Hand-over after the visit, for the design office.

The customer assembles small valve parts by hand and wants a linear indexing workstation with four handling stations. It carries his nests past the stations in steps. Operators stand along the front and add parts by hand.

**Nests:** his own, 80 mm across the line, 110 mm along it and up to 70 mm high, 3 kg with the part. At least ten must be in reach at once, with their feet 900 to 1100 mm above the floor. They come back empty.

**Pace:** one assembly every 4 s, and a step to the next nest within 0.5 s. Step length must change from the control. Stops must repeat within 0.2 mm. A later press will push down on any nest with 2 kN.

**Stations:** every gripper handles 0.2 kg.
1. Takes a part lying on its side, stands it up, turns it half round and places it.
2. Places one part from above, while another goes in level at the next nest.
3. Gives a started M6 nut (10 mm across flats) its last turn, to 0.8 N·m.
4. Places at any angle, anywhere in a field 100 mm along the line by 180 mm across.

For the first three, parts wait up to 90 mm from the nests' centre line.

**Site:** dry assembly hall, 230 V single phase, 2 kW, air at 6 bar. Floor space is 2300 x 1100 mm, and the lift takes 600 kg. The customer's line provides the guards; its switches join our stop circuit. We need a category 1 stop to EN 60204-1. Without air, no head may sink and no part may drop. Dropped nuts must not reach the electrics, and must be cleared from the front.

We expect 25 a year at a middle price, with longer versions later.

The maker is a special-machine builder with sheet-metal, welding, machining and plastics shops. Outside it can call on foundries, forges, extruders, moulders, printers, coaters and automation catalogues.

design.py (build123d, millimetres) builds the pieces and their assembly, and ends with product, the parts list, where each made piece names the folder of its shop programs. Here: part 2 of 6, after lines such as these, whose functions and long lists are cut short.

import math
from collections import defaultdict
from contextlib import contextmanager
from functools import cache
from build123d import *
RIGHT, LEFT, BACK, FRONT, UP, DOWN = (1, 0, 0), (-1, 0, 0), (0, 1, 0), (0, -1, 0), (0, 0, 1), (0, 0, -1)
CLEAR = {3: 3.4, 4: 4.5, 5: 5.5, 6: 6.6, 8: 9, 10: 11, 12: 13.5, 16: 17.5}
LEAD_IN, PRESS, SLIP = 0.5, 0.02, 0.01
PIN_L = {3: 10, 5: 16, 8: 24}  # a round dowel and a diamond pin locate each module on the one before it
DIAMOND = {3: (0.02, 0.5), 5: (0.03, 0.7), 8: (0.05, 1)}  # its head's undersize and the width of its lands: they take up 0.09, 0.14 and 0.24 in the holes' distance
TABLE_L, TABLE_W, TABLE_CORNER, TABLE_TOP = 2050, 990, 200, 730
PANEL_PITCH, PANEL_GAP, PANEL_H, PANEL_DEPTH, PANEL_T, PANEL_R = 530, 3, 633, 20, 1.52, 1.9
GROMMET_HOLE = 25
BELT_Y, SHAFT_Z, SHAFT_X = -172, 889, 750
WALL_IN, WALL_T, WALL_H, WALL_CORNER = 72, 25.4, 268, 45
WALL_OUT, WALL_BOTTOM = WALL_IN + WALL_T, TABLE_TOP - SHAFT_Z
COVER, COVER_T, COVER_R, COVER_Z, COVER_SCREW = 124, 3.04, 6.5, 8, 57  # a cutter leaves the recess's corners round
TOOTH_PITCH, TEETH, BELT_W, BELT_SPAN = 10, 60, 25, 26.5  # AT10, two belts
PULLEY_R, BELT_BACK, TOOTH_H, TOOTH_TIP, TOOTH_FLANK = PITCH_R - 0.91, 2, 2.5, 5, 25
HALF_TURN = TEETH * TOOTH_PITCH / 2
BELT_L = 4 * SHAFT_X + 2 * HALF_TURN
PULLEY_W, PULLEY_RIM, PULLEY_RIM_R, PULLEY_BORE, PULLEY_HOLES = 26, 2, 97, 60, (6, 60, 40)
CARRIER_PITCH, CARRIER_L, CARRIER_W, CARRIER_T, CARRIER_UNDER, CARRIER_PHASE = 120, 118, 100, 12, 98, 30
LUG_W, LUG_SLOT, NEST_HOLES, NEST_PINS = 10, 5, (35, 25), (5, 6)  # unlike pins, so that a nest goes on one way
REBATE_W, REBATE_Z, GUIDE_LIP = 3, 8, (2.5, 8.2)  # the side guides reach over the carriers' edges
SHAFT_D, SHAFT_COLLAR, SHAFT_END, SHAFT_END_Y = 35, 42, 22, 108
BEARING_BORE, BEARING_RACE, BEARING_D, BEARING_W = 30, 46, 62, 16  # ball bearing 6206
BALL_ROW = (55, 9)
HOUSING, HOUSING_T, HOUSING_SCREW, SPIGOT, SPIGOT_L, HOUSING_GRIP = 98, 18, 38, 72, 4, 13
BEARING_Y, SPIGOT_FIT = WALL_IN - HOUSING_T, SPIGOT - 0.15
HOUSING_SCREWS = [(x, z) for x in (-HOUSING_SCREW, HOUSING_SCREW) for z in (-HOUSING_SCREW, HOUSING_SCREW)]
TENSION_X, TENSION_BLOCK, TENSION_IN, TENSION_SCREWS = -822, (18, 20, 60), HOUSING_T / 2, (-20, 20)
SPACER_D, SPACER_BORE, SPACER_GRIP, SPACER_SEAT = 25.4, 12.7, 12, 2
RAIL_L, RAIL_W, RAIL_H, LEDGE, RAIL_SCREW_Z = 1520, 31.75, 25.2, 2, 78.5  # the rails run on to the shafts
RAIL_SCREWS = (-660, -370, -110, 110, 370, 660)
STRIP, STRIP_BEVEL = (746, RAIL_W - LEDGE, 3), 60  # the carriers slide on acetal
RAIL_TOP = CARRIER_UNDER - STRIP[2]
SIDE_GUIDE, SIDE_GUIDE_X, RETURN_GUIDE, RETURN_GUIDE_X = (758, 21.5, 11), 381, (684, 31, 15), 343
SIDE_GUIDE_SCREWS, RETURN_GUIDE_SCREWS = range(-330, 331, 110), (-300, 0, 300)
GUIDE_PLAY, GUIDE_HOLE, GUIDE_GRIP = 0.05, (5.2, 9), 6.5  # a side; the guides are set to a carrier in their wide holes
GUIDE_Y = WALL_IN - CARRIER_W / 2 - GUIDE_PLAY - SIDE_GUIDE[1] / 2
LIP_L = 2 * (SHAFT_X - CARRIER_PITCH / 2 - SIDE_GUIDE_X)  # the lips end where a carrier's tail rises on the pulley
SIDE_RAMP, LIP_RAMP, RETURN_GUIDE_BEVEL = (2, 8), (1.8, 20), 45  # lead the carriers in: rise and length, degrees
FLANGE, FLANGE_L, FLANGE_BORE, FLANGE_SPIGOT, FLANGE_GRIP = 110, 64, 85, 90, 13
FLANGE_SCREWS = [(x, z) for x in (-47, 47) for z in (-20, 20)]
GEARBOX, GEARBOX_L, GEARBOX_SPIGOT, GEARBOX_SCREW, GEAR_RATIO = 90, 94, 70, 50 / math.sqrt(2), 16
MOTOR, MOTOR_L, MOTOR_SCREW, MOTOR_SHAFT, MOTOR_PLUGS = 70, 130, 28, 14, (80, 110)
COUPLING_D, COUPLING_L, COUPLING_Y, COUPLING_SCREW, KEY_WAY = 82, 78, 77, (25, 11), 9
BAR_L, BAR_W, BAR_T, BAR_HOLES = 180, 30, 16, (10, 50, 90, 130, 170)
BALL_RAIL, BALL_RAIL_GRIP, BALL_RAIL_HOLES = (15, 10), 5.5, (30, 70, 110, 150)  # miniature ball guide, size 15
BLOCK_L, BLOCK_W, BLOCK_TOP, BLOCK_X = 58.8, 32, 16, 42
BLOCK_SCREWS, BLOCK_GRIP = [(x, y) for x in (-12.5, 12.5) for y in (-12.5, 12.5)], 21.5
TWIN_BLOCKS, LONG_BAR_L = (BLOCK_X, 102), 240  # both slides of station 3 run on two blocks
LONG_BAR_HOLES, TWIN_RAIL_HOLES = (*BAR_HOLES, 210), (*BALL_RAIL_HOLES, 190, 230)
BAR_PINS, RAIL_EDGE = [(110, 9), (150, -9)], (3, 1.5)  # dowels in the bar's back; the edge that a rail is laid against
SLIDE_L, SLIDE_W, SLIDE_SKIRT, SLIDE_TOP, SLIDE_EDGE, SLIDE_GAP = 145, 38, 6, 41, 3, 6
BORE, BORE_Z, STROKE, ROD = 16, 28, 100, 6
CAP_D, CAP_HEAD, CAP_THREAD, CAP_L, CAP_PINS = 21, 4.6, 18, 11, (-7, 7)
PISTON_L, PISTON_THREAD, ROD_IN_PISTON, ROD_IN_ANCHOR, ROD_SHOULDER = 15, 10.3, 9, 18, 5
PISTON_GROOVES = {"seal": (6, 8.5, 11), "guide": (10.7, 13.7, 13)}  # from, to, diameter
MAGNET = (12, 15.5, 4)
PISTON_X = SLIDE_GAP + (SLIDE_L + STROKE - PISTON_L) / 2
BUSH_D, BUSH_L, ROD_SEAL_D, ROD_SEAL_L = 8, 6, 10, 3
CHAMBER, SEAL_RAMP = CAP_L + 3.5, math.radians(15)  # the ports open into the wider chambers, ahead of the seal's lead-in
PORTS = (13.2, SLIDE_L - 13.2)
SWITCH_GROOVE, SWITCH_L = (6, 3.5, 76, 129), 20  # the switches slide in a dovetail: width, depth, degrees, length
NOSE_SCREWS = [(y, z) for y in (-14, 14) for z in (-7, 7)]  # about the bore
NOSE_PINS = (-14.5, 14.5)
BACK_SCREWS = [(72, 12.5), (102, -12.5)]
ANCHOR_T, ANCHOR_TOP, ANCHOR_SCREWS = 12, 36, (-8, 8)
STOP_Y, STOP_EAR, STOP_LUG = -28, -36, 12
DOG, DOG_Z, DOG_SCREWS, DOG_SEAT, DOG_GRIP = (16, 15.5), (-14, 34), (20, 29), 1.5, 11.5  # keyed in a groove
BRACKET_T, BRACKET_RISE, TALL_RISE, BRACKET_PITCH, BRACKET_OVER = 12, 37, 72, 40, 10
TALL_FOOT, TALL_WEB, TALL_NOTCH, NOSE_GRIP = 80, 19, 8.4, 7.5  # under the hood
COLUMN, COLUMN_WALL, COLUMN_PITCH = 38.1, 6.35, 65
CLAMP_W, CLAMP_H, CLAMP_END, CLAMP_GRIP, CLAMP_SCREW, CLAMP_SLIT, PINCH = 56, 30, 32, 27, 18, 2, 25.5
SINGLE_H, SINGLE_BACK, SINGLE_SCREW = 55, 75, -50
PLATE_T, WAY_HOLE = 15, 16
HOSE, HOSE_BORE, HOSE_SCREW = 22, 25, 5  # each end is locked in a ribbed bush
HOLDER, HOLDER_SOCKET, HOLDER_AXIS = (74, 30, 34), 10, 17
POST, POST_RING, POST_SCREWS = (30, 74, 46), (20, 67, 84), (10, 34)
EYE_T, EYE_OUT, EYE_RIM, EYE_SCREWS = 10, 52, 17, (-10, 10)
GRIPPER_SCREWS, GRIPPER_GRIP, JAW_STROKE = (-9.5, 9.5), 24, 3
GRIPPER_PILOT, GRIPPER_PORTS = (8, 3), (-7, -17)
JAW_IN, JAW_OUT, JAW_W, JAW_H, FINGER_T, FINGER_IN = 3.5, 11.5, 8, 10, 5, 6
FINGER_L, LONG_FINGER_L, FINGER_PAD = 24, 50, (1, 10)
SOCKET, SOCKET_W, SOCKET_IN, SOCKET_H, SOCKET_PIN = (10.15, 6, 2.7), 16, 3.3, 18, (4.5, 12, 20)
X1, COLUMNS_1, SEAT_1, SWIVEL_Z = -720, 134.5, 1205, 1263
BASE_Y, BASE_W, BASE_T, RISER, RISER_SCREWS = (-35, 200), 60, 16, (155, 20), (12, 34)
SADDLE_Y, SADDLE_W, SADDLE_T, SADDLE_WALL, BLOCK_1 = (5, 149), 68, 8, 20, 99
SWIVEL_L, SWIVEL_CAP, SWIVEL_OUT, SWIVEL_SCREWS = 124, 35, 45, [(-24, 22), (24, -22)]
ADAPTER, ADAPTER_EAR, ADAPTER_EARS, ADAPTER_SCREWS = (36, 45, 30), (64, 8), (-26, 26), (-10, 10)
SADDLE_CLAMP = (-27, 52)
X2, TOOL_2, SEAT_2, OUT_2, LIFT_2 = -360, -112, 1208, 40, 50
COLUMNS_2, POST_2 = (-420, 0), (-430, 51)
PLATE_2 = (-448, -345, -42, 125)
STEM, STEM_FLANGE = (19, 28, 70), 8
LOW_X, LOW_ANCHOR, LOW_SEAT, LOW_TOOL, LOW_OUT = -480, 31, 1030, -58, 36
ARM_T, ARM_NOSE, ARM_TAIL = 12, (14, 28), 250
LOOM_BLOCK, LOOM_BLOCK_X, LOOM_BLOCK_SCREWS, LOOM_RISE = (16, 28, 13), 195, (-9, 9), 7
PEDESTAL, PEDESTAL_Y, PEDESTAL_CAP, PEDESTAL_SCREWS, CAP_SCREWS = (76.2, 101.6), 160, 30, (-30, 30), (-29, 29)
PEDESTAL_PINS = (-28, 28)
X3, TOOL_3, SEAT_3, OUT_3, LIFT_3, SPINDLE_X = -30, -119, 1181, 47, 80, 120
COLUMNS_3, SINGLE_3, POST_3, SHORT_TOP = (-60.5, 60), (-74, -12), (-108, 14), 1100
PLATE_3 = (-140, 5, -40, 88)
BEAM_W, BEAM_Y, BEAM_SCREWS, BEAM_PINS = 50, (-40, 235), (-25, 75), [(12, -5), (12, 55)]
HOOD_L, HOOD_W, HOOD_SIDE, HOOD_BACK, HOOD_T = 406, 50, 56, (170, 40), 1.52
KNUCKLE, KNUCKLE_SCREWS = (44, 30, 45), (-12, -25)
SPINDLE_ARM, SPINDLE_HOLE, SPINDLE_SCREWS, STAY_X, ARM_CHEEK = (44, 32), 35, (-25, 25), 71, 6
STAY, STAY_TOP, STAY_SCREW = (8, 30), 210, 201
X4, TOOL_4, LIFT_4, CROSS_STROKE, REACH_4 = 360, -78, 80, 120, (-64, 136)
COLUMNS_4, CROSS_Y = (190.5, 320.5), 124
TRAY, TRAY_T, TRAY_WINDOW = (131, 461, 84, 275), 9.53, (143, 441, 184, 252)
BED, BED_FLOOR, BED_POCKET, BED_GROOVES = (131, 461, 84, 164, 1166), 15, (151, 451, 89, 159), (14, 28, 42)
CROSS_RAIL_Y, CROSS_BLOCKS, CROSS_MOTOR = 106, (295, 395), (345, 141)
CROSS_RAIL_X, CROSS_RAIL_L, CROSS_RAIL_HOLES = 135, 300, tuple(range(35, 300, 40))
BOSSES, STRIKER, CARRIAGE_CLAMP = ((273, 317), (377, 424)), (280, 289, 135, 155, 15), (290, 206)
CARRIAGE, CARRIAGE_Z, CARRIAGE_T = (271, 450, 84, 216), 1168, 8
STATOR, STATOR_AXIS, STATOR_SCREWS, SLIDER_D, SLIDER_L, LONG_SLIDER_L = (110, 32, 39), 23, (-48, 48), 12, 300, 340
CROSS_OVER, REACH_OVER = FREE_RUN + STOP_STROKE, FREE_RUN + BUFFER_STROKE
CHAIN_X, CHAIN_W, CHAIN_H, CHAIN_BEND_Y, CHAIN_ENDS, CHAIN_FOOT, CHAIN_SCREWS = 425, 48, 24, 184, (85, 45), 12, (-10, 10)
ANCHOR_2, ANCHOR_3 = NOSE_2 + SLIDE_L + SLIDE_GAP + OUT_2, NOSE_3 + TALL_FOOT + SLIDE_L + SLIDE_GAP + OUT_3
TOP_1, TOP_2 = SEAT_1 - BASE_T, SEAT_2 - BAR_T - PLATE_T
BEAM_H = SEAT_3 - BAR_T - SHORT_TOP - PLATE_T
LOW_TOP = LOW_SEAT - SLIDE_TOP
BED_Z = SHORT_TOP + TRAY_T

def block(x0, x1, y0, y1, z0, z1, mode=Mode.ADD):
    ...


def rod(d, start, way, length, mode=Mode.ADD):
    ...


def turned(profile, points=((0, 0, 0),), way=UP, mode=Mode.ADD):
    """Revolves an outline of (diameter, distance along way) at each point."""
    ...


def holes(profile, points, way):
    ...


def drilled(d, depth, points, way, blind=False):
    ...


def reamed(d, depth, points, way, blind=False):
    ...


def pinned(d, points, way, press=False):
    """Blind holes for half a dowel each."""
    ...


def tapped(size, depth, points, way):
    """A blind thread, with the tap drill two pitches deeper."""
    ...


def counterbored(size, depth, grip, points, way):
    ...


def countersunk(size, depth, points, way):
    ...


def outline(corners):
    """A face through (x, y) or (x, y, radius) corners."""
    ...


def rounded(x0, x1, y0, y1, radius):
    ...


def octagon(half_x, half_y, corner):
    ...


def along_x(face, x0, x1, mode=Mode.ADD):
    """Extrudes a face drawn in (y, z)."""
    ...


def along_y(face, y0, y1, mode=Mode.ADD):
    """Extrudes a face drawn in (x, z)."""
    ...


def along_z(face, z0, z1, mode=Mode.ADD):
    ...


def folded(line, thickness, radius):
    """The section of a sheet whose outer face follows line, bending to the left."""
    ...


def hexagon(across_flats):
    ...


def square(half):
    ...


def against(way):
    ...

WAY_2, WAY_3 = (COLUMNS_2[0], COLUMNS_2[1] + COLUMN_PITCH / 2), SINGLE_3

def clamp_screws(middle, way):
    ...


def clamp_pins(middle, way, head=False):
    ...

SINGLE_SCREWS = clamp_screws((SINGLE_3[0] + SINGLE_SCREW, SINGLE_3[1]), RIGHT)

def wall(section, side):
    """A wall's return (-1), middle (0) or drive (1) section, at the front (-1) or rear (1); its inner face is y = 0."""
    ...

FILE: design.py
@cache
def make_rear_return_wall():
    return wall(-1, 1)


@cache
def make_rear_middle_wall():
    return wall(0, 1)


@cache
def make_rear_drive_wall():
    return wall(1, 1)


@cache
def make_shaft_cover():
    with BuildPart() as part:
        along_z(rounded(-COVER / 2, COVER / 2, -COVER / 2, COVER / 2, COVER_R), -COVER_T, 0)
        countersunk(3, COVER_T, [(x, y, 0) for x, y in square(COVER_SCREW)], DOWN)
    return part.part


GUIDE_SCREWS = [s * SIDE_GUIDE_X + x for s in (-1, 1) for x in SIDE_GUIDE_SCREWS]


@cache
def make_support_rail():
    """Its ground top, z = 0, backs the slide strips."""
    with BuildPart() as part:
        block(-RAIL_L / 2, RAIL_L / 2, -RAIL_W, 0, -RAIL_H, 0)
        drilled(CLEAR[8], RAIL_W, [(x, 0, RAIL_SCREW_Z - RAIL_TOP) for x in RAIL_SCREWS], FRONT)
        tapped(4, 12, [(x, -LEDGE - GUIDE_Y, 0) for x in GUIDE_SCREWS], DOWN)
    return part.part


@cache
def make_slide_strip():
    """y = 0 lies at the wall."""
    length, w, h = STRIP
    top = length / 2 - h * math.tan(math.radians(STRIP_BEVEL))
    with BuildPart() as part:
        along_y(outline([(-length / 2, 0), (length / 2, 0), (top, h), (-top, h)]), -w, 0)
        drilled(GUIDE_HOLE[0], h, [(x, -GUIDE_Y, h) for x in SIDE_GUIDE_SCREWS], DOWN)
    return part.part


@cache
def make_side_guide():
    (length, w, h), (reach, under), (hole, head) = SIDE_GUIDE, GUIDE_LIP, GUIDE_HOLE
    end = [(length / 2 - SIDE_RAMP[1], -w / 2), (length / 2, SIDE_RAMP[0] - w / 2), (length / 2, w / 2)]
    lip = [(LIP_L / 2 - LIP_RAMP[1], under), (LIP_L / 2, under + LIP_RAMP[0]), (LIP_L / 2, h)]
    with BuildPart() as part:
        along_z(outline(end + [(-x, y) for x, y in end[::-1]]), 0, h)
        along_y(outline(lip + [(-x, z) for x, z in lip[::-1]]), -w / 2 - reach, -w / 2)
        holes([(head, 0), (head, h - GUIDE_GRIP), (hole, h - GUIDE_GRIP), (hole, h)], [(x, 0, h) for x in SIDE_GUIDE_SCREWS], DOWN)
    return part.part


@cache
def make_return_guide():
    length, w, h = RETURN_GUIDE
    top = length / 2 - h * math.tan(math.radians(RETURN_GUIDE_BEVEL))
    with BuildPart() as part:
        along_y(outline([(-length / 2, -h / 2), (length / 2, -h / 2), (top, h / 2), (-top, h / 2)]), -w, 0)
        countersunk(5, w, [(x, -w, 0) for x in RETURN_GUIDE_SCREWS], BACK)
    return part.part


@cache
def make_spacer():
    half = WALL_IN + SPACER_SEAT
    end = [(SPACER_D, half - LEAD_IN), (SPACER_D - 2 * LEAD_IN, half), (SPACER_BORE, half)]
    with BuildPart() as part:
        turned(end + [(d, -z) for d, z in end[::-1]])
    return part.part


@cache
def make_bearing_housing():
    """The flange lies on the wall at z = 0, with the spigot in the wall's bore or slot."""
    with BuildPart() as part:
        along_z(outline(octagon(HOUSING / 2, HOUSING / 2, 4)), -HOUSING_T, 0)
        turned([(0, 0), (SPIGOT_FIT, 0), (SPIGOT_FIT, SPIGOT_L - LEAD_IN), (SPIGOT_FIT - 2 * LEAD_IN, SPIGOT_L), (0, SPIGOT_L)])
        reamed(BEARING_D + 0.02, BEARING_W + 0.2, [(0, 0, -HOUSING_T)], UP)  # the outer ring slides in, so that a wall comes off for a belt change
        drilled(BEARING_D - 6, HOUSING_T + SPIGOT_L, [(0, 0, -HOUSING_T)], UP)
        drilled(8, HOUSING_T, [(x, y, 0) for x, y in HOUSING_SCREWS], DOWN)
        tapped(6, 12, [(-HOUSING / 2, 0, -TENSION_IN)], RIGHT)  # the tension screw draws on this
    return part.part


@cache
def make_tension_block():
    w, depth, h = TENSION_BLOCK
    with BuildPart() as part:
        block(-w / 2, w / 2, -depth, 0, -h / 2, h / 2)
        counterbored(6, depth, 13, [(0, -depth, z) for z in TENSION_SCREWS], BACK)
        drilled(CLEAR[6], w, [(w / 2, -TENSION_IN, 0)], LEFT)
    return part.part


def shaft_half(driven):
    """(diameter, distance from the middle) from the collar to one end."""
    seat, shoulder, journal, end = BELT_SPAN - PULLEY_W / 2, BEARING_Y, BEARING_BORE + 0.01, BEARING_Y + BEARING_W + 2
    steps = [(SHAFT_COLLAR, seat), (SHAFT_D, seat), (SHAFT_D, shoulder - 1), (SHAFT_D - 2, shoulder), (journal, shoulder), (journal, end - 1), (journal - 2, end)]
    return steps + [(SHAFT_END, end), (SHAFT_END, SHAFT_END_Y - 1), (SHAFT_END - 2, SHAFT_END_Y)] * driven


def pulley_shaft(driven):
    front, rear = shaft_half(False), shaft_half(driven)
    with BuildPart() as part:
        turned([(0, -front[-1][1]), *[(d, -z) for d, z in front[::-1]], *rear, (0, rear[-1][1])])
    return part.part


@cache
def make_drive_shaft():
    return pulley_shaft(True)


@cache
def make_return_shaft():
    return pulley_shaft(False)


# A tooth gap has AT10 flanks and a round root, which an end mill can cut
FLANK = math.radians(TOOTH_FLANK)
GAP_R = (TOOTH_TIP / 2 + 0.1) / math.cos(FLANK)
GAP_CENTRE = PULLEY_R - TOOTH_H + GAP_R * math.sin(FLANK)


@cache
def make_pulley():
    count, circle, d = PULLEY_HOLES
    root, mouth = TOOTH_TIP / 2 + 0.1, TOOTH_TIP / 2 + 0.1 + (TOOTH_H + 1) * math.tan(FLANK)
    with BuildPart() as part:
        with BuildSketch(mode=Mode.PRIVATE) as gap:
            with BuildLine():
                Polyline((PULLEY_R - TOOTH_H, root), (PULLEY_R + 1, mouth), (PULLEY_R + 1, -mouth), (PULLEY_R - TOOTH_H, -root))
                ThreePointArc((PULLEY_R - TOOTH_H, root), (GAP_CENTRE - GAP_R, 0), (PULLEY_R - TOOTH_H, -root))
            make_face()
        with BuildSketch(Plane.XY.offset(-PULLEY_W / 2)):
            Circle(PULLEY_R)
            with PolarLocations(0, TEETH):
                add(gap.sketch, mode=Mode.SUBTRACT)
        extrude(amount=PULLEY_W)
        rod(2 * PULLEY_RIM_R, (0, 0, -PULLEY_W / 2), DOWN, PULLEY_RIM)
        reamed(PULLEY_BORE, PULLEY_W + PULLEY_RIM, [(0, 0, PULLEY_W / 2)], DOWN)
        with PolarLocations(circle, count):
            Hole(d / 2)
    return part.part


@cache
def make_carrier():
    """z = 0 is the underside, which runs on the slide strips; the cross slot takes the belts' lugs."""
    x, y = NEST_HOLES
    with BuildPart() as part:
        block(-CARRIER_L / 2, CARRIER_L / 2, -CARRIER_W / 2, CARRIER_W / 2, 0.03, CARRIER_T)
        block(-LUG_W / 2 - 0.05, LUG_W / 2 + 0.05, -CARRIER_W / 2, CARRIER_W / 2, 0, LUG_SLOT, Mode.SUBTRACT)
        for s in (-1, 1):
            block(-CARRIER_L / 2, CARRIER_L / 2, s * (CARRIER_W / 2 - REBATE_W), s * CARRIER_W / 2, REBATE_Z, CARRIER_T, Mode.SUBTRACT)
        countersunk(5, CARRIER_T - LUG_SLOT, [(0, s * BELT_SPAN, CARRIER_T) for s in (-1, 1)], DOWN)
        for d, s in zip(NEST_PINS, (1, -1)):
            reamed(d, CARRIER_T, [(s * x, s * y, CARRIER_T)], DOWN)  # for a nest's pins
        tapped(5, 8, [(x, -y, CARRIER_T), (-x, y, CARRIER_T)], DOWN)  # for a nest's screws
    return part.part


@cache
def make_drive_flange():
    """z = 0 lies on the rear wall; the gearbox sits on the far face."""
    with BuildPart() as part:
        along_z(outline(octagon(FLANGE / 2, FLANGE / 2, 10)), 0, FLANGE_L)
        spigot = FLANGE_SPIGOT - 0.1
        turned([(0, 0), (spigot, 0), (spigot, SPIGOT_L - LEAD_IN), (spigot - 2 * LEAD_IN, SPIGOT_L), (0, SPIGOT_L)], way=DOWN)
        reamed(GEARBOX_SPIGOT, FLANGE_L, [(0, 0, FLANGE_L)], DOWN)
        drilled(FLANGE_BORE, FLANGE_L - 5 + SPIGOT_L, [(0, 0, -SPIGOT_L)], UP)
        counterbored(6, FLANGE_L, FLANGE_GRIP, [(x, y, FLANGE_L) for x, y in FLANGE_SCREWS], DOWN)
        tapped(6, 17, [(x, y, FLANGE_L) for x, y in square(GEARBOX_SCREW)], DOWN)
        drilled(KEY_WAY, FLANGE / 2, [(COUPLING_SCREW[0], -FLANGE / 2, COUPLING_Y + COUPLING_L - COUPLING_SCREW[1] - WALL_OUT)], BACK)  # reaches the coupling's outer screw
    return part.part


# ---------------------------------------------------------------- bought for the transfer
def on_loop(s):
    """The x, held at the shaft's on an arc, and the angle from the top of the place s along the belt, from the return end of the upper run."""
    run = 2 * SHAFT_X
    if s < run:
        return s - SHAFT_X, 0
    if s < run + HALF_TURN:
        return SHAFT_X, 180 * (s - run) / HALF_TURN
    if s < 2 * run + HALF_TURN:
        return SHAFT_X - (s - run - HALF_TURN), 180
    return -SHAFT_X, 180 + 180 * (s - 2 * run - HALF_TURN) / HALF_TURN


@cache
def make_belt():
    tip, root = TOOTH_TIP / 2, TOOTH_TIP / 2 + TOOTH_H * math.tan(FLANK)
    tooth = [(-root, PULLEY_R), (-tip, PULLEY_R - TOOTH_H), (tip, PULLEY_R - TOOTH_H), (root, PULLEY_R)]
    inside = []
    for k in range(int(BELT_L / TOOTH_PITCH)):
        x, angle = on_loop(k * TOOTH_PITCH)
        inside += [Vector(p).rotate(Axis.Z, -angle) + Vector(x, 0) for p in tooth]
    with BuildPart() as part:
        with BuildSketch(Plane.XZ):
            SlotCenterToCenter(2 * SHAFT_X, 2 * (PULLEY_R + BELT_BACK))
            add(Face(Wire.make_polygon(inside[::-1])), mode=Mode.SUBTRACT)
        extrude(amount=BELT_W / 2, both=True)
    return part.part


@cache
def make_belt_lug():
    """Welded on the belt's back over one tooth, with a brass thread."""
    with BuildPart() as part:
        block(-LUG_W / 2, LUG_W / 2, -BELT_W / 2, BELT_W / 2, PULLEY_R + BELT_BACK - CARRIER_UNDER, LUG_SLOT)
        drilled(5, 6.2, [(0, 0, LUG_SLOT)], DOWN)
    return part.part


@cache
def make_ring(bore, outside, width):
    with BuildPart() as part:
        turned([(bore, 0), (outside, 0), (outside, width), (bore, width)])
    return part.part


@cache
def make_inner_ring():
    d, w = BALL_ROW
    with BuildPart() as part:
        add(make_ring(BEARING_BORE, BEARING_RACE, BEARING_W))
        add(Pos(0, 0, (BEARING_W - w) / 2) * make_ring(BEARING_RACE, d, w))
    return part.part


@cache
def make_outer_ring():
    d, w = (size + 0.1 for size in BALL_ROW)
    with BuildPart() as part:
        add(make_ring(BEARING_RACE + 0.1, BEARING_D, BEARING_W))
        rod(d, (0, 0, (BEARING_W - w) / 2), UP, w, Mode.SUBTRACT)
    return part.part


@cache
def make_clamping_bush():
    with BuildPart() as part:
        turned([(SHAFT_D, -PULLEY_W / 2), (PULLEY_BORE, -PULLEY_W / 2), (PULLEY_BORE, PULLEY_W / 2), (SHAFT_D, PULLEY_W / 2)])
        with Locations((0, 0, PULLEY_W / 2 + 3)), PolarLocations((SHAFT_D + PULLEY_BORE) / 4, 6):
            Cylinder(5, 6)
    return part.part


@cache
def make_coupling():
    bellows = [(COUPLING_D - 14 * (k % 2), COUPLING_L / 2 + 3 * k) for k in range(-4, 5)]
    with BuildPart() as part:
        turned([(SHAFT_END, 0), (COUPLING_D, 0), *bellows, (COUPLING_D, COUPLING_L), (SHAFT_END, COUPLING_L)])
    return part.part


@cache
def make_gearbox():
    half = GEARBOX / 2
    with BuildPart() as part:
        along_z(rounded(-half, half, -half, half, 5), 0, 10)
        rod(GEARBOX_SPIGOT - 0.02, (0, 0, 0), DOWN, 5)
        rod(GEARBOX - 6, (0, 0, 10), UP, GEARBOX_L - 36)
        along_z(rounded(-half, half, -half, half, 5), GEARBOX_L - 26, GEARBOX_L)
        drilled(SHAFT_END + 2.1, GEARBOX_L + 5, [(0, 0, -5)], UP)
        drilled(50, 4, [(0, 0, GEARBOX_L)], DOWN)
        drilled(CLEAR[6], 10, [(x, y, 0) for x, y in square(GEARBOX_SCREW)], UP)
        drilled(5, 14, [(x, y, GEARBOX_L) for x, y in square(MOTOR_SCREW)], DOWN)
    return part.part


@cache
def make_gearbox_output():
    with BuildPart() as part:
        turned([(0, -36), (SHAFT_END, -36), (SHAFT_END, -5), (SHAFT_END + 2, -5), (SHAFT_END + 2, 45), (0, 45)])
    return part.part


@cache
def make_gearbox_input():
    with BuildPart() as part:
        rod(SHAFT_END + 2, (0, 0, 45.1), UP, GEARBOX_L - 51.1)
        drilled(MOTOR_SHAFT, 26, [(0, 0, GEARBOX_L - 6)], DOWN)
    return part.part


@cache
def make_servo_motor():
    half = MOTOR / 2
    with BuildPart() as part:
        along_z(rounded(-half, half, -half, half, 3), 0, MOTOR_L)
        with Locations(*[(x, y, MOTOR_L / 2 + 8) for x, y in square(MOTOR_SCREW + 3)]):
            Box(16, 16, MOTOR_L, mode=Mode.SUBTRACT)
        rod(49.98, (0, 0, 0), DOWN, 3)
        drilled(MOTOR_SHAFT + 0.1, 13, [(0, 0, -3)], UP)
        drilled(40.1, 100, [(0, 0, 10)], UP)
        drilled(CLEAR[5], 8, [(x, y, 0) for x, y in square(MOTOR_SCREW)], UP)
    return part.part


@cache
def make_servo_rotor():
    with BuildPart() as part:
        turned([(0, -30), (MOTOR_SHAFT, -30), (MOTOR_SHAFT, 10.05), (40, 10.05), (40, 109.95), (0, 109.95)])
    return part.part


@cache
def make_motor_plug():
    """Angled M23 socket on the motor's top, its mouth toward -x."""
    with BuildPart() as part:
        block(-13, 13, -13, 13, 0, 6)
        rod(22, (0, 0, 6), UP, 14)
        turned([(0, -13), (20, -13), (25, -8), (25, 20), (27, 20), (27, 36), (0, 36)], [(0, 0, 22)], LEFT)
    return part.part


@cache
def make_reference_switch():
    with BuildPart() as part:
        rod(8, (0, 0, 0), UP, 62)
    return part.part


@cache
def make_diamond_pin(d, length):
    """Its head is relieved along x, toward the round dowel, and bears on two narrow lands."""
    (under, land), shank = DIAMOND[d], PIN_L[d] / 2
    with BuildPart() as part:
        turned([(0, 0), (0.8 * d, 0), (d, 0.1 * d), (d, shank - 0.5), (d - 0.6, shank - 0.5), (d - 0.6, shank + 0.5),
                (d - under, shank + 0.5), (d - under, length - 0.1 * d), (0.8 * d, length), (0, length)])
        for s in (-1, 1):
            flank = [(s * land / 2, -d / 2), (s * d, -d / 2), (s * d, d / 2), (s * land / 2, d / 2), (s * 0.35 * d, 0)]
            along_z(outline(flank), shank, length, Mode.SUBTRACT)
    return part.part


# ================================================================ pneumatic slide
BORE_RAMP = 0.5 / math.tan(SEAL_RAMP)
GROOVE_MOUTH = SWITCH_GROOVE[0] - 2 * SWITCH_GROOVE[1] / math.tan(math.radians(SWITCH_GROOVE[2]))


def dovetail():
    """The switch groove's section, in the side of a housing."""
    (width, depth, *_), y = SWITCH_GROOVE, SLIDE_W / 2
    return outline([(y - depth, BORE_Z - width / 2), (y, BORE_Z - GROOVE_MOUTH / 2), (y, BORE_Z + GROOVE_MOUTH / 2), (y - depth, BORE_Z + width / 2)])


def cylinder_bore():
    """Bore, cap seats, air ports and switch groove of a housing that runs from x = 0 to SLIDE_L."""
    core, (width, depth, _, length) = CAP_THREAD - 1, SWITCH_GROOVE
    mouth = [(CAP_D + 2 * LEAD_IN, 0), (CAP_D, LEAD_IN), (CAP_D, CAP_HEAD), (CAP_THREAD, CAP_HEAD), (CAP_THREAD, CAP_L + 1),
             (core, CAP_L + 1), (core, CHAMBER), (BORE, CHAMBER + BORE_RAMP)]
    holes(mouth + [(d, SLIDE_L - x) for d, x in mouth[::-1]], [(0, 0, BORE_Z)], RIGHT)
    tapped(5, 5.5, [(x, -SLIDE_W / 2, BORE_Z) for x in PORTS], BACK)
    drilled(2, SLIDE_W / 2, [(x, -SLIDE_W / 2, BORE_Z) for x in PORTS], BACK)
    along_x(dovetail(), 0, length, Mode.SUBTRACT)
    holes([(GROOVE_MOUTH, 0), (width, depth)], [(length, SLIDE_W / 2, BORE_Z)], FRONT)


DOG_GROOVE = DOG[0] + 0.06


def slide_housing(blocks):
    """The guide blocks are laid against the channel's side at +y."""
    half = SLIDE_W / 2
    side = lambda channel: [(channel, BLOCK_TOP), (channel, SLIDE_SKIRT), (half, SLIDE_SKIRT), (half, SLIDE_TOP - SLIDE_EDGE), (half - SLIDE_EDGE, SLIDE_TOP)]
    with BuildPart() as part:
        along_x(outline(side(BLOCK_W / 2) + [(-y, z) for y, z in side(BLOCK_W / 2 + 0.3)[::-1]]), 0, SLIDE_L)
        cylinder_bore()
        counterbored(3, SLIDE_TOP - BLOCK_TOP, BLOCK_GRIP, [(middle + x, y, SLIDE_TOP) for middle in blocks for x, y in BLOCK_SCREWS], DOWN)
        tapped(4, 10, [(x, y, SLIDE_TOP) for x, y in BACK_SCREWS], DOWN)
        tapped(4, 10, [(SLIDE_L, y, BORE_Z + z) for y, z in NOSE_SCREWS], LEFT)
        pinned(3, [(SLIDE_L, y, BORE_Z) for y in NOSE_PINS], LEFT, press=True)
        block(BLOCK_X - DOG_GROOVE / 2, BLOCK_X + DOG_GROOVE / 2, -half, DOG_SEAT - half, 0, SLIDE_TOP, Mode.SUBTRACT)
        tapped(4, 5.6, [(BLOCK_X, DOG_SEAT - half, z) for z in DOG_SCREWS], BACK)
    return part.part


@cache
def make_slide_housing():
    return slide_housing([BLOCK_X])


@cache
def make_twin_block_housing():
    return slide_housing(TWIN_BLOCKS)


EDGE = (BALL_RAIL[0] / 2, BALL_RAIL[0] / 2 + RAIL_EDGE[0])


def slide_bar(length, screws, rail_screws):
    half = BAR_W / 2
    nose = [(BAR_L, -half, 3.5), (length, -half)] * (length > BAR_L)
    with BuildPart() as part:
        along_z(outline([(0, -half), (BAR_L - STOP_LUG, -half, 3.5), (BAR_L - STOP_LUG, STOP_EAR), (BAR_L, STOP_EAR), *nose, (length, half), (0, half)]), -BAR_T, 0)
        block(0, length, *EDGE, 0, RAIL_EDGE[1])
        tapped(3, 8, [(x, 0, 0) for x in rail_screws], DOWN)
        tapped(5, 9.5, [(x, 0, -BAR_T) for x in screws], UP)
        pinned(5, [(*p, -BAR_T) for p in BAR_PINS], UP, press=True)
        tapped(4, 10, [(0, y, -BAR_T / 2) for y in ANCHOR_SCREWS], RIGHT)
        drilled(8, STOP_LUG, [(BAR_L, STOP_Y, -BAR_T / 2)], LEFT)
    return part.part


@cache
def make_slide_bar():
    return slide_bar(BAR_L, BAR_HOLES, BALL_RAIL_HOLES)


@cache
def make_long_slide_bar():
    return slide_bar(LONG_BAR_L, LONG_BAR_HOLES, TWIN_RAIL_HOLES)


@cache
def make_anchor():
    """Holds the rear stop, and the piston rod between two nuts, which are set with the slide drawn in."""
    half = BAR_W / 2
    with BuildPart() as part:
        along_x(outline([(STOP_EAR, -BAR_T), (half, -BAR_T), (half, ANCHOR_TOP, 5), (-half, ANCHOR_TOP, 5), (-half, 0, 3.5), (STOP_EAR, 0)]), -ANCHOR_T, 0)
        counterbored(4, ANCHOR_T, 7.5, [(-ANCHOR_T, y, -BAR_T / 2) for y in ANCHOR_SCREWS], RIGHT)
        drilled(CLEAR[5], ANCHOR_T, [(0, 0, BORE_Z)], LEFT)
        drilled(8, ANCHOR_T, [(0, STOP_Y, -BAR_T / 2)], LEFT)
    return part.part


@cache
def make_stop_dog():
    length, thick = DOG
    with BuildPart() as part:
        block(-length / 2, length / 2, -thick, 0, *DOG_Z)
        counterbored(4, thick, DOG_GRIP, [(0, -thick, z) for z in DOG_SCREWS], BACK)
    return part.part


MAGNET_SEAT = MAGNET[0] - 0.06
PISTON_D, CAP_FIT, CAP_GROOVE, CAP_RELIEF = BORE - 0.2, CAP_D - 0.05, (1.3, 3.3, 18.5), (2, 16.4)


def grooved(d, grooves):
    return [p for a, b, root in grooves for p in ((d, a), (root, a), (root, b), (d, b))]


@cache
def make_piston():
    with BuildPart() as part:
        turned([(0, 0), (MAGNET_SEAT, 0), (MAGNET_SEAT, MAGNET[2]), (PISTON_D, MAGNET[2]), *grooved(PISTON_D, PISTON_GROOVES.values()), (PISTON_D, PISTON_L), (0, PISTON_L)])
        tapped(5, PISTON_THREAD, [(0, 0, 0)], UP)  # blind, so that no air passes; the rod goes in with thread lock
    return part.part


ROD_RELIEF, ROD_TIP = (2, 3.9), 5.2
ROD_RAMP = (ROD - 0.02 - ROD_TIP) / 2 / math.tan(SEAL_RAMP)


@cache
def make_piston_rod():
    """z = 0 lies at the anchor's inner face; both ends are M5, and a cone leads the rod into its seal."""
    width, d = ROD_RELIEF
    end = lambda length: [(ROD - 0.02, -ROD_RAMP), (ROD_TIP, 0), (d, 0), (d, width), (5, width), (5, length - LEAD_IN), (4, length), (0, length)]
    with BuildPart() as part:
        turned([(d, ROD_SHOULDER - z) for d, z in end(ROD_SHOULDER + ROD_IN_ANCHOR)[::-1]] + [(d, PISTON_X + z) for d, z in end(ROD_IN_PISTON)])
    return part.part


def cylinder_cap(inside):
    """Screws into the housing on M18 x 1, with an O-ring in its head and two holes for a pin spanner."""
    width, d = CAP_RELIEF
    with BuildPart() as part:
        turned([(0, 0), (CAP_FIT, 0), *grooved(CAP_FIT, [CAP_GROOVE]), (CAP_FIT, CAP_HEAD), (d, CAP_HEAD), (d, CAP_HEAD + width), (CAP_THREAD, CAP_HEAD + width),
                (CAP_THREAD, CAP_L - LEAD_IN), (CAP_THREAD - 1, CAP_L), (0, CAP_L)])
        drilled(2, 2.5, [(x, 0, 0) for x in CAP_PINS], UP, blind=True)
        if inside:
            holes(inside, [(0, 0, 0)], UP)
    return part.part


@cache
def make_end_cap():
    return cylinder_cap(None)


SEAL_SEAT, BUSH_SEAT, BUSH_END = ROD_SEAL_D - 0.03, BUSH_D - 0.03, ROD_SEAL_L + BUSH_L
ROD_CAP_SEATS = [(SEAL_SEAT + 0.6, 0), (SEAL_SEAT, 0.3), (SEAL_SEAT, ROD_SEAL_L), (BUSH_SEAT + 0.6, ROD_SEAL_L), (BUSH_SEAT, ROD_SEAL_L + 0.3), (BUSH_SEAT, BUSH_END)]


@cache
def make_rod_cap():
    return cylinder_cap([*ROD_CAP_SEATS, (ROD + 0.3, BUSH_END), (ROD + 0.3, CAP_L)])


def lift_bracket(rise, foot=0):
    """Joins a lift's bar to the nose of a reach, which lies at y = foot; z = 0 is the middle of the nose."""
    top, half = rise + BRACKET_PITCH + BRACKET_OVER, SLIDE_W / 2
    with BuildPart() as part:
        block(-half, half, -BRACKET_T, 0, -12, top)
        if foot:
            block(-TALL_WEB / 2, TALL_WEB / 2, 0, foot, -12, 12)
            block(-half, half, foot - NOSE_GRIP, foot, -12, 12)
            drilled(TALL_NOTCH, SLIDE_W, [(-half, TALL_NOTCH / 2, 12)], RIGHT)  # lets the cutter out of the corner
        counterbored(4, BRACKET_T + foot, NOSE_GRIP, [(x, -BRACKET_T, z) for x, z in NOSE_SCREWS], BACK)
        pinned(3, [(x, foot, 0) for x in NOSE_PINS], FRONT)
        pinned(5, [(y, -BRACKET_T, rise + BAR_HOLES[3] - x) for x, y in BAR_PINS], BACK)
        drilled(CLEAR[5], BRACKET_T, [(0, 0, rise), (0, 0, rise + BRACKET_PITCH)], FRONT)
        tapped(4, 10, [(x, -BRACKET_T / 2, top) for x in EYE_SCREWS], DOWN)
    return part.part


@cache
def make_lift_bracket():
    return lift_bracket(BRACKET_RISE)


@cache
def make_tall_bracket():
    return lift_bracket(TALL_RISE, TALL_FOOT)


# ================================================================ stands, hose fittings and fingers
def column(top):
    with BuildPart() as part:
        turned([(COLUMN - 2 * COLUMN_WALL, 0), (COLUMN, 0), (COLUMN, top - TABLE_TOP), (COLUMN - 2 * COLUMN_WALL, top - TABLE_TOP)])
    return part.part


@cache
def make_long_column():
    return column(TOP_1)


@cache
def make_middle_column():
    return column(TOP_2)


@cache
def make_short_column():
    return column(SHORT_TOP)


def column_clamp(x0, x1, height, bores, screws, pins=()):
    """Seats on z = 0; each bore (x, way to its slit) is drawn shut by one M6 screw."""
    with BuildPart() as part:
        along_z(Pos((x0 + x1) / 2, 0) * outline(octagon((x1 - x0) / 2, CLAMP_W / 2, 1)), 0, height)
        for x, way in bores:
            reamed(COLUMN + 0.08, height, [(x, 0, height)], DOWN)
            block(x, x + way * CLAMP_END, -CLAMP_SLIT / 2, CLAMP_SLIT / 2, 0, height, Mode.SUBTRACT)
            counterbored(6, CLAMP_W / 2, 12, [(x + way * PINCH, -CLAMP_W / 2, height / 2)], BACK)
            tapped(6, 16, [(x + way * PINCH, 0, height / 2)], BACK)
        counterbored(8, height, CLAMP_GRIP, [(screws, s * CLAMP_SCREW, height) for s in (-1, 1)], DOWN)
        pinned(5, [(*p, 0) for p in pins], UP, press=True)
    return part.part


@cache
def make_twin_clamp():
    half = COLUMN_PITCH / 2
    return column_clamp(-half - CLAMP_END, half + CLAMP_END, CLAMP_H, [(-half, -1), (half, 1)], 0, clamp_pins((0, 0), RIGHT))


@cache
def make_single_clamp():
    return column_clamp(-SINGLE_BACK, CLAMP_END, SINGLE_H, [(0, 1)], SINGLE_SCREW)


@cache
def make_hose_holder():
    """Sits on the back of a lift's bar, in the slide's coordinates."""
    length, w, depth = HOLDER
    with BuildPart() as part:
        along_x(rounded(-w / 2, w / 2, -BAR_T - depth, -BAR_T, 3), -ANCHOR_T, length - ANCHOR_T)
        holes([(HOSE_BORE, 0), (HOSE_BORE, HOLDER_SOCKET), (WAY_HOLE, HOLDER_SOCKET), (WAY_HOLE, length)], [(-ANCHOR_T, 0, -BAR_T - HOLDER_AXIS)], RIGHT)
        counterbored(5, depth, 4, [(x, 0, -BAR_T - depth) for x in BAR_HOLES[:2]], UP)
        drilled(3, depth - HOLDER_AXIS, [(HOSE_SCREW - ANCHOR_T, 0, -BAR_T - depth)], UP)
    return part.part


@cache
def make_hose_post():
    w, length, h = POST
    ring, axis, top = POST_RING
    with BuildPart() as part:
        along_x(outline([(0, 0), (length, 0), (length, top), (length - ring, top), (length - ring, h, 6.5), (0, h)]), -w / 2, w / 2)
        holes([(HOSE_BORE, 0), (HOSE_BORE, HOLDER_SOCKET), (WAY_HOLE, HOLDER_SOCKET), (WAY_HOLE, ring)], [(0, length, axis)], FRONT)
        counterbored(5, h, 12, [(0, y, h) for y in POST_SCREWS], DOWN)
        drilled(3, top - axis, [(0, length - HOSE_SCREW, top)], DOWN)
    return part.part


@cache
def make_hose_eye():
    with BuildPart() as part:
        tab = STAY[0] / 2
        along_z(outline([(16, -tab), (16, tab), (15 - EYE_OUT, tab, 3.5), (15 - EYE_OUT, 15, 4), (-EYE_RIM - EYE_OUT, 15, 10), (-EYE_RIM - EYE_OUT, -15, 10),
                         (15 - EYE_OUT, -15, 4), (15 - EYE_OUT, -tab, 3.5)]), 0, EYE_T)
        drilled(HOSE_BORE, EYE_T, [(-EYE_OUT, 0, 0)], UP)
        drilled(3, EYE_RIM, [(-EYE_OUT - EYE_RIM, 0, EYE_T / 2)], RIGHT)
        drilled(CLEAR[4], EYE_T, [(x, 0, EYE_T) for x in EYE_SCREWS], DOWN)
    return part.part

def finger(face, width):
    """In the gripper's coordinates, from the face that the jaws stand on; face is its outline from the tip's outer edge up to the jaw."""
    out = JAW_OUT + FINGER_T
    along_y(outline([(JAW_OUT, -1), (out, -1), (out, -JAW_H - 4), *face, (JAW_OUT, -JAW_H)]), -width / 2, width / 2)
    drilled(CLEAR[3], FINGER_T, [(out, 0, -JAW_H / 2)], LEFT)


@cache
def make_finger():
    back = FINGER_IN + FINGER_PAD[0]
    with BuildPart() as part:
        finger([(back + 4, -FINGER_L), (back, -FINGER_L), (back, -JAW_H)], JAW_W)
    return part.part


@cache
def make_finger_pad():
    thick, length = FINGER_PAD
    with BuildPart() as part:
        block(FINGER_IN, FINGER_IN + thick, -JAW_W / 2, JAW_W / 2, -FINGER_L, length - FINGER_L)
    return part.part


@cache
def make_long_finger():
    (flats, depth, middle), (y, z, _), tip = SOCKET, SOCKET_PIN, -LONG_FINGER_L
    with BuildPart() as part:
        finger([(12, tip), (SOCKET_IN, tip), (SOCKET_IN, tip + SOCKET_H), (FINGER_IN, tip + SOCKET_H + 8), (FINGER_IN, -JAW_H)], SOCKET_W)
        along_z(Pos(middle, 0) * hexagon(flats), tip, tip + depth, Mode.SUBTRACT)
        for d, side in ((3 - PRESS, y), (3.03, -y)):
            reamed(d, JAW_OUT, [(SOCKET_IN, side, tip + z)], RIGHT)
    return part.part


# ================================================================ station 1; x from X1, z from the rail's seat
STOP_1 = -SADDLE_W / 2 + STOP_Y + SLIDE_W / 2
DOG_1, CYLINDER_1 = SADDLE_Y[1] - SADDLE_WALL / 2, SADDLE_Y[1] + SLIDE_GAP
AXIS_1 = SWIVEL_Z - SEAT_1


@cache
def make_reach_base():
    (y0, y1), half, ear = BASE_Y, BASE_W / 2, STOP_1 - 8
    with BuildPart() as part:
        along_z(outline([(ear, y0), (half, y0), (half, y1), (ear, y1), (ear, y1 - STOP_LUG), (-half, y1 - STOP_LUG, 3.5), (-half, y0 + STOP_LUG, 3.5), (ear, y0 + STOP_LUG)]), -BASE_T, 0)
        block(-half, half, RISER[0], y1, 0, RISER[1])
        block(*EDGE, y0, y0 + BAR_L - 10, 0, RAIL_EDGE[1])
        pinned(5, [(*p, -BASE_T) for p in clamp_pins((0, COLUMNS_1), BACK, head=True)], UP)
        tapped(3, 8, [(0, y0 + y, 0) for y in BALL_RAIL_HOLES], DOWN)
        drilled(8, BASE_T, [(s * CLAMP_SCREW, COLUMNS_1, 0) for s in (-1, 1)], DOWN)
        counterbored(6, BASE_T + RISER[1], 13, [(0, CYLINDER_1 + y, -BASE_T) for y in RISER_SCREWS], UP)
        drilled(8, STOP_LUG, [(STOP_1, y0, -BASE_T / 2)], BACK)
        drilled(8, STOP_LUG, [(STOP_1, y1, -BASE_T / 2)], FRONT)
    return part.part


@cache
def make_saddle():
    (y0, y1), half, deck = SADDLE_Y, SADDLE_W / 2, BLOCK_TOP + SADDLE_T
    with BuildPart() as part:
        block(-half, half, y0, y1, BLOCK_TOP, deck)
        block(-half, half, y1 - SADDLE_WALL, y1, deck, AXIS_1 + half)
        block(BLOCK_W / 2, half, y0, y1, BLOCK_TOP - 3, BLOCK_TOP)  # the guide block is laid against this edge
        tapped(4, 10, [(SADDLE_CLAMP[0], y1, SADDLE_CLAMP[1])], FRONT)
        counterbored(3, SADDLE_T, 4.5, [(x, BLOCK_1 + y, deck) for x, y in BLOCK_SCREWS], DOWN)
        counterbored(5, SADDLE_WALL, 12, [(x, y1, AXIS_1 + z) for x, z in SWIVEL_SCREWS], FRONT)
        holes([(14, 0), (14, SADDLE_WALL - ANCHOR_T), (CLEAR[5], SADDLE_WALL - ANCHOR_T), (CLEAR[5], SADDLE_WALL)], [(0, y1 - SADDLE_WALL, AXIS_1)], BACK)
        block(-half, DOG_SEAT - half, DOG_1 - DOG_GROOVE / 2, DOG_1 + DOG_GROOVE / 2, BLOCK_TOP, AXIS_1 + half, Mode.SUBTRACT)
        tapped(4, 6, [(DOG_SEAT - half, DOG_1, z) for z in DOG_SCREWS], RIGHT)
    return part.part


@cache
def make_reach_cylinder():
    """In the slide's coordinates, with +z toward its seat on the base."""
    half, top, seat = SLIDE_W / 2, BORE_Z - SADDLE_W / 2, BORE_Z + AXIS_1 - RISER[1]
    with BuildPart() as part:
        along_x(outline([(-half, seat), (-half, top + SLIDE_EDGE), (SLIDE_EDGE - half, top), (half - SLIDE_EDGE, top), (half, top + SLIDE_EDGE), (half, seat)]), 0, SLIDE_L)
        cylinder_bore()
        tapped(6, 14, [(x, 0, seat) for x in RISER_SCREWS], DOWN)
    return part.part


@cache
def make_swivel_adapter():
    """y = 0 lies on the swivel's flange; the compact slide sits on the far face."""
    (w, length, h), (span, ear) = ADAPTER, ADAPTER_EAR
    side = [(span / 2, 0), (span / 2, -ear), (w / 2, -ear, 3.5), (w / 2, -length)]
    with BuildPart() as part:
        along_z(outline(side + [(-c[0], *c[1:]) for c in side[::-1]]), -h / 2, h / 2)
        drilled(CLEAR[5], ear, [(x, 0, 0) for x in ADAPTER_EARS], FRONT)
        counterbored(5, length, 12, [(x, 0, 0) for x in ADAPTER_SCREWS], FRONT)
    return part.part


# ================================================================ station 2
@cache
def make_head_plate():
    """x and y as on the table; z = 0 lies on the clamp."""
    with BuildPart() as part:
        along_z(rounded(*PLATE_2, 3), 0, PLATE_T)
        drilled(8, PLATE_T, [(x, y, 0) for x, y in clamp_screws(COLUMNS_2, BACK)], UP)
        pinned(5, [(*p, 0) for p in clamp_pins(COLUMNS_2, BACK, head=True)], UP)
        pinned(5, [(X2 + y, ANCHOR_2 - x, PLATE_T) for x, y in BAR_PINS], DOWN)
        counterbored(5, PLATE_T, 8, [(X2, ANCHOR_2 - x, 0) for x in BAR_HOLES[1:4:2]], UP)
        tapped(5, 10, [(POST_2[0], POST_2[1] + y, PLATE_T) for y in POST_SCREWS], DOWN)
        drilled(GROMMET_HOLE, PLATE_T, [(*WAY_2, 0)], UP)
    return part.part


def pilot_hole(point, way):
    """Takes the pilot on a gripper's base."""
    reamed(GRIPPER_PILOT[0] + SLIP, GRIPPER_PILOT[1] + 1, [point], way, blind=True)


@cache
def make_tool_stem():
    w, depth, length = STEM
    with BuildPart() as part:
        block(-SLIDE_W / 2, SLIDE_W / 2, -depth / 2, depth / 2, -STEM_FLANGE, 0)
        block(-w / 2, w / 2, -depth / 2, depth / 2, -length, -STEM_FLANGE)
        drilled(CLEAR[4], STEM_FLANGE, [(x, y, 0) for x, y in NOSE_SCREWS], DOWN)
        pinned(3, [(x, 0, 0) for x in NOSE_PINS], DOWN)
        tapped(3, 8, [(0, y, -length) for y in GRIPPER_SCREWS], UP)
        pilot_hole((0, 0, -length), UP)
    return part.part


@cache
def make_feed_arm():
    """Lies on the low slide's bar, in the slide's coordinates, and carries its gripper."""
    nose, (thick, h) = LOW_TOOL - LOW_ANCHOR, ARM_NOSE
    with BuildPart() as part:
        block(nose, ARM_TAIL, -BAR_W / 2, BAR_W / 2, -BAR_T - ARM_T, -BAR_T)
        block(nose, nose + thick, -BAR_W / 2, BAR_W / 2, -BAR_T, h - BAR_T - ARM_T)
        drilled(CLEAR[5], ARM_T, [(x, 0, -BAR_T) for x in BAR_HOLES[::2]], DOWN)
        tapped(3, 8, [(nose, y, h / 2 - BAR_T - ARM_T) for y in GRIPPER_SCREWS], RIGHT)
        pilot_hole((nose, 0, h / 2 - BAR_T - ARM_T), RIGHT)
        pinned(5, [(*p, -BAR_T) for p in BAR_PINS], DOWN)
        tapped(4, 8.5, [(ARM_TAIL - 10, 0, -BAR_T)], DOWN)
        tapped(3, 8.5, [(LOOM_BLOCK_X, y, -BAR_T - ARM_T) for y in LOOM_BLOCK_SCREWS], UP)
    return part.part


@cache
def make_pedestal():
    (w, length), h = PEDESTAL, LOW_TOP - PEDESTAL_CAP - TABLE_TOP
    with BuildPart() as part:
        block(-w / 2, w / 2, -length / 2, length / 2, 0, h)
        tapped(8, 21, [(0, y, 0) for y in PEDESTAL_SCREWS], UP)
        tapped(6, 14, [(x, 0, h) for x in CAP_SCREWS], DOWN)
        pinned(5, [(x, 0, 0) for x in PEDESTAL_PINS], UP, press=True)
        pinned(5, [(0, y, h) for y in PEDESTAL_PINS], DOWN, press=True)
    return part.part


LOW_SCREWS = [(y, LOW_ANCHOR + SLIDE_GAP + LOW_OUT + x - PEDESTAL_Y) for x, y in BACK_SCREWS]


@cache
def make_pedestal_cap():
    w, length = PEDESTAL
    with BuildPart() as part:
        along_z(rounded(-w / 2, w / 2, -length / 2 + 10, length / 2 + 14, 3), 0, PEDESTAL_CAP)
        block(SLIDE_W / 2, SLIDE_W / 2 + 4, -length / 2 + 10, length / 2 + 14, PEDESTAL_CAP, PEDESTAL_CAP + 6)  # the slide's housing is laid against this edge
        pinned(5, [(0, y, 0) for y in PEDESTAL_PINS], UP)
        counterbored(6, PEDESTAL_CAP, 13, [(x, 0, PEDESTAL_CAP) for x in CAP_SCREWS], DOWN)
        counterbored(4, PEDESTAL_CAP, 7.5, [(x, y, 0) for x, y in LOW_SCREWS], UP)
    return part.part


# ================================================================ station 3
@cache
def make_stand_plate():
    """x and y as on the table; z = 0 lies on the clamps."""
    with BuildPart() as part:
        along_z(rounded(*PLATE_3, 3), 0, PLATE_T)
        drilled(8, PLATE_T, [(x, y, 0) for x, y in clamp_screws(COLUMNS_3, RIGHT) + SINGLE_SCREWS], UP)
        pinned(5, [(*p, 0) for p in clamp_pins(COLUMNS_3, RIGHT, head=True)], UP)
        pinned(5, [(X3 + x, y, PLATE_T) for x, y in BEAM_PINS], DOWN)
        counterbored(6, PLATE_T, 8, [(X3, y, 0) for y in BEAM_SCREWS], UP)
        tapped(5, 10, [(POST_3[0], POST_3[1] + y, PLATE_T) for y in POST_SCREWS], DOWN)
        drilled(GROMMET_HOLE, PLATE_T, [(*WAY_3, 0)], UP)
    return part.part


BEAM_BOLTS = [ANCHOR_3 - LONG_BAR_HOLES[k] for k in (0, 3, 5)]
HOOD_FRONT = SLIDE_L + TALL_FOOT


@cache
def make_beam():
    with BuildPart() as part:
        block(-BEAM_W / 2, BEAM_W / 2, *BEAM_Y, 0, BEAM_H)
        block(BEAM_W / 2 - 3, BEAM_W / 2, *BEAM_Y, BEAM_H - 16, BEAM_H, Mode.SUBTRACT)
        tapped(6, 14, [(0, y, 0) for y in BEAM_SCREWS], UP)
        counterbored(5, BEAM_H, 12, [(0, y, 0) for y in BEAM_BOLTS], UP)
        pinned(5, [(*p, 0) for p in BEAM_PINS], UP, press=True)
        pinned(5, [(y, ANCHOR_3 - x, BEAM_H) for x, y in BAR_PINS], DOWN)
    return part.part


@cache
def make_hood():
    """Covers the reach of station 3 and its tubes, in the coordinates of the slide's housing."""
    half, top, rear = HOOD_W / 2, SLIDE_TOP + HOOD_T, HOOD_FRONT - HOOD_L
    with BuildPart() as part:
        along_x(folded([(half, top - HOOD_SIDE), (half, top), (PANEL_R + HOOD_T - half, top)], HOOD_T, PANEL_R), rear, HOOD_FRONT)
        along_x(folded([(0, top), (-half, top), (-half, top - HOOD_BACK[1])], HOOD_T, PANEL_R), rear, rear + HOOD_BACK[0])
        drilled(CLEAR[4], HOOD_T, [(x, y, top) for x, y in BACK_SCREWS], DOWN)
    return part.part


@cache
def make_knuckle():
    """Hangs on the nose of the lift, and takes the spindle arm on its side."""
    w, depth, h = KNUCKLE
    with BuildPart() as part:
        along_z(outline(octagon(w / 2, depth / 2, 2)), -h, 0)
        counterbored(4, h, NOSE_GRIP, [(x, y, -h) for x, y in NOSE_SCREWS], UP)
        pinned(3, [(x, 0, 0) for x in NOSE_PINS], DOWN)
        drilled(CLEAR[5], w, [(-w / 2, 0, z) for z in KNUCKLE_SCREWS], RIGHT)
    return part.part


ARM_ROOT = X3 + KNUCKLE[0] / 2 - SPINDLE_X


@cache
def make_spindle_arm():
    """x from the spindle's axis; z = 0 carries the spindle."""
    w, h = SPINDLE_ARM
    with BuildPart() as part:
        block(ARM_ROOT - ARM_CHEEK, STAY_X, -w / 2, w / 2, -h, 0)
        block(ARM_ROOT - ARM_CHEEK, ARM_ROOT, -KNUCKLE[1] / 2 - 0.03, KNUCKLE[1] / 2 + 0.03, -h, 0, Mode.SUBTRACT)  # the cheeks key it on the knuckle
        along_z(rounded(ARM_ROOT + 24, -38, 6 - w / 2, w / 2 - 6, 6.5), -h, -6, Mode.SUBTRACT)
        drilled(SPINDLE_HOLE, h, [(0, 0, 0)], DOWN)
        counterbored(5, h, 12, [(x, 0, -h) for x in SPINDLE_SCREWS], UP)
        tapped(5, 13, [(ARM_ROOT, 0, z) for z in KNUCKLE_SCREWS], RIGHT)
        tapped(5, 10, [(STAY_X, 0, z) for z in KNUCKLE_SCREWS], LEFT)
    return part.part


@cache
def make_spindle_stay():
    thick, w = STAY
    with BuildPart() as part:
        block(0, thick, -w / 2, w / 2, -SPINDLE_ARM[1], STAY_TOP)
        countersunk(5, thick, [(thick, 0, z) for z in (*KNUCKLE_SCREWS, STAY_SCREW)], LEFT)  # flush, so that station 4 passes
        tapped(4, 10, [(thick / 2, y, STAY_TOP) for y in EYE_SCREWS], DOWN)
    return part.part


# ================================================================ station 4; x and y as on the table
BED_SCREWS = [p for x in COLUMNS_4 for p in clamp_screws((x, CROSS_Y), RIGHT)]
BED_PINS = [max(clamp_pins((x, CROSS_Y), RIGHT, head=True), key=lambda p: p[1]) for x in COLUMNS_4]
BED_PIN_L = 24
BED_H, BOSS_H = BED[4] - BED_Z, CARRIAGE_Z - BED_Z - BED_FLOOR - BLOCK_TOP
SLIDER_Z = CARRIAGE_Z - STATOR_AXIS - BED_Z
# Each cross stop: its face, the bed's end that holds it, and the way from the one to the other
CROSS_STOPS = [((STRIKER[0] - CROSS_STROKE - CROSS_OVER, sum(STRIKER[2:4]) / 2, SLIDER_Z + 13), BED[0], LEFT),
               ((BOSSES[1][1] + CROSS_OVER, CROSS_RAIL_Y, SLIDER_Z + 8), BED[1], RIGHT)]
CROSS_SCREWS = [(middle + x, CROSS_RAIL_Y + y) for middle in CROSS_BLOCKS for x, y in BLOCK_SCREWS]
CHAIN_FOOT_SCREWS = [(CHAIN_X + x, CHAIN_ENDS[0] + 11) for x in CHAIN_SCREWS]


@cache
def make_cable_tray():
    with BuildPart() as part:
        along_z(rounded(*TRAY, 4), 0, TRAY_T)
        along_z(rounded(*TRAY_WINDOW, 6), 0, TRAY_T, Mode.SUBTRACT)
        drilled(CLEAR[8] + 1, TRAY_T, [(x, y, 0) for x, y in BED_SCREWS], UP)
        drilled(6, TRAY_T, [(*p, 0) for p in BED_PINS], UP)
    return part.part


@cache
def make_cross_bed():
    x0, x1, y0, y1, _ = BED
    with BuildPart() as part:
        block(x0, x1, y0, y1, 0, BED_H)
        along_z(rounded(*BED_POCKET, 6.5), BED_FLOOR, BED_H, Mode.SUBTRACT)
        block(x0, BED_POCKET[0] + 10, BED_POCKET[2], 2 * CROSS_RAIL_Y - BED_POCKET[2], BED_FLOOR, BED_H, Mode.SUBTRACT)  # lets the guide blocks in
        block(BED_POCKET[0] + 20, BED_POCKET[1] - 20, *[CROSS_RAIL_Y + y for y in EDGE], BED_FLOOR, BED_FLOOR + RAIL_EDGE[1])
        pinned(5, [(*p, 0) for p in BED_PINS], UP)
        for z in BED_GROOVES:
            block(x0, x1, y0, y0 + 2, z - 2.5, z + 2.5, Mode.SUBTRACT)
        drilled(8, BED_FLOOR, [(x, y, 0) for x, y in BED_SCREWS], UP)
        tapped(3, 8, [(CROSS_RAIL_X + x, CROSS_RAIL_Y, BED_FLOOR) for x in CROSS_RAIL_HOLES], DOWN)
        counterbored(5, BED_POCKET[0] - x0, 10, [(x0, CROSS_MOTOR[1], SLIDER_Z)], RIGHT)
        drilled(CLEAR[5], x1 - BED_POCKET[1], [(x1, CROSS_MOTOR[1], SLIDER_Z)], LEFT)
        for (_, y, z), end, way in CROSS_STOPS:
            drilled(8, BED_POCKET[0] - x0, [(end, y, z)], against(way))
    return part.part
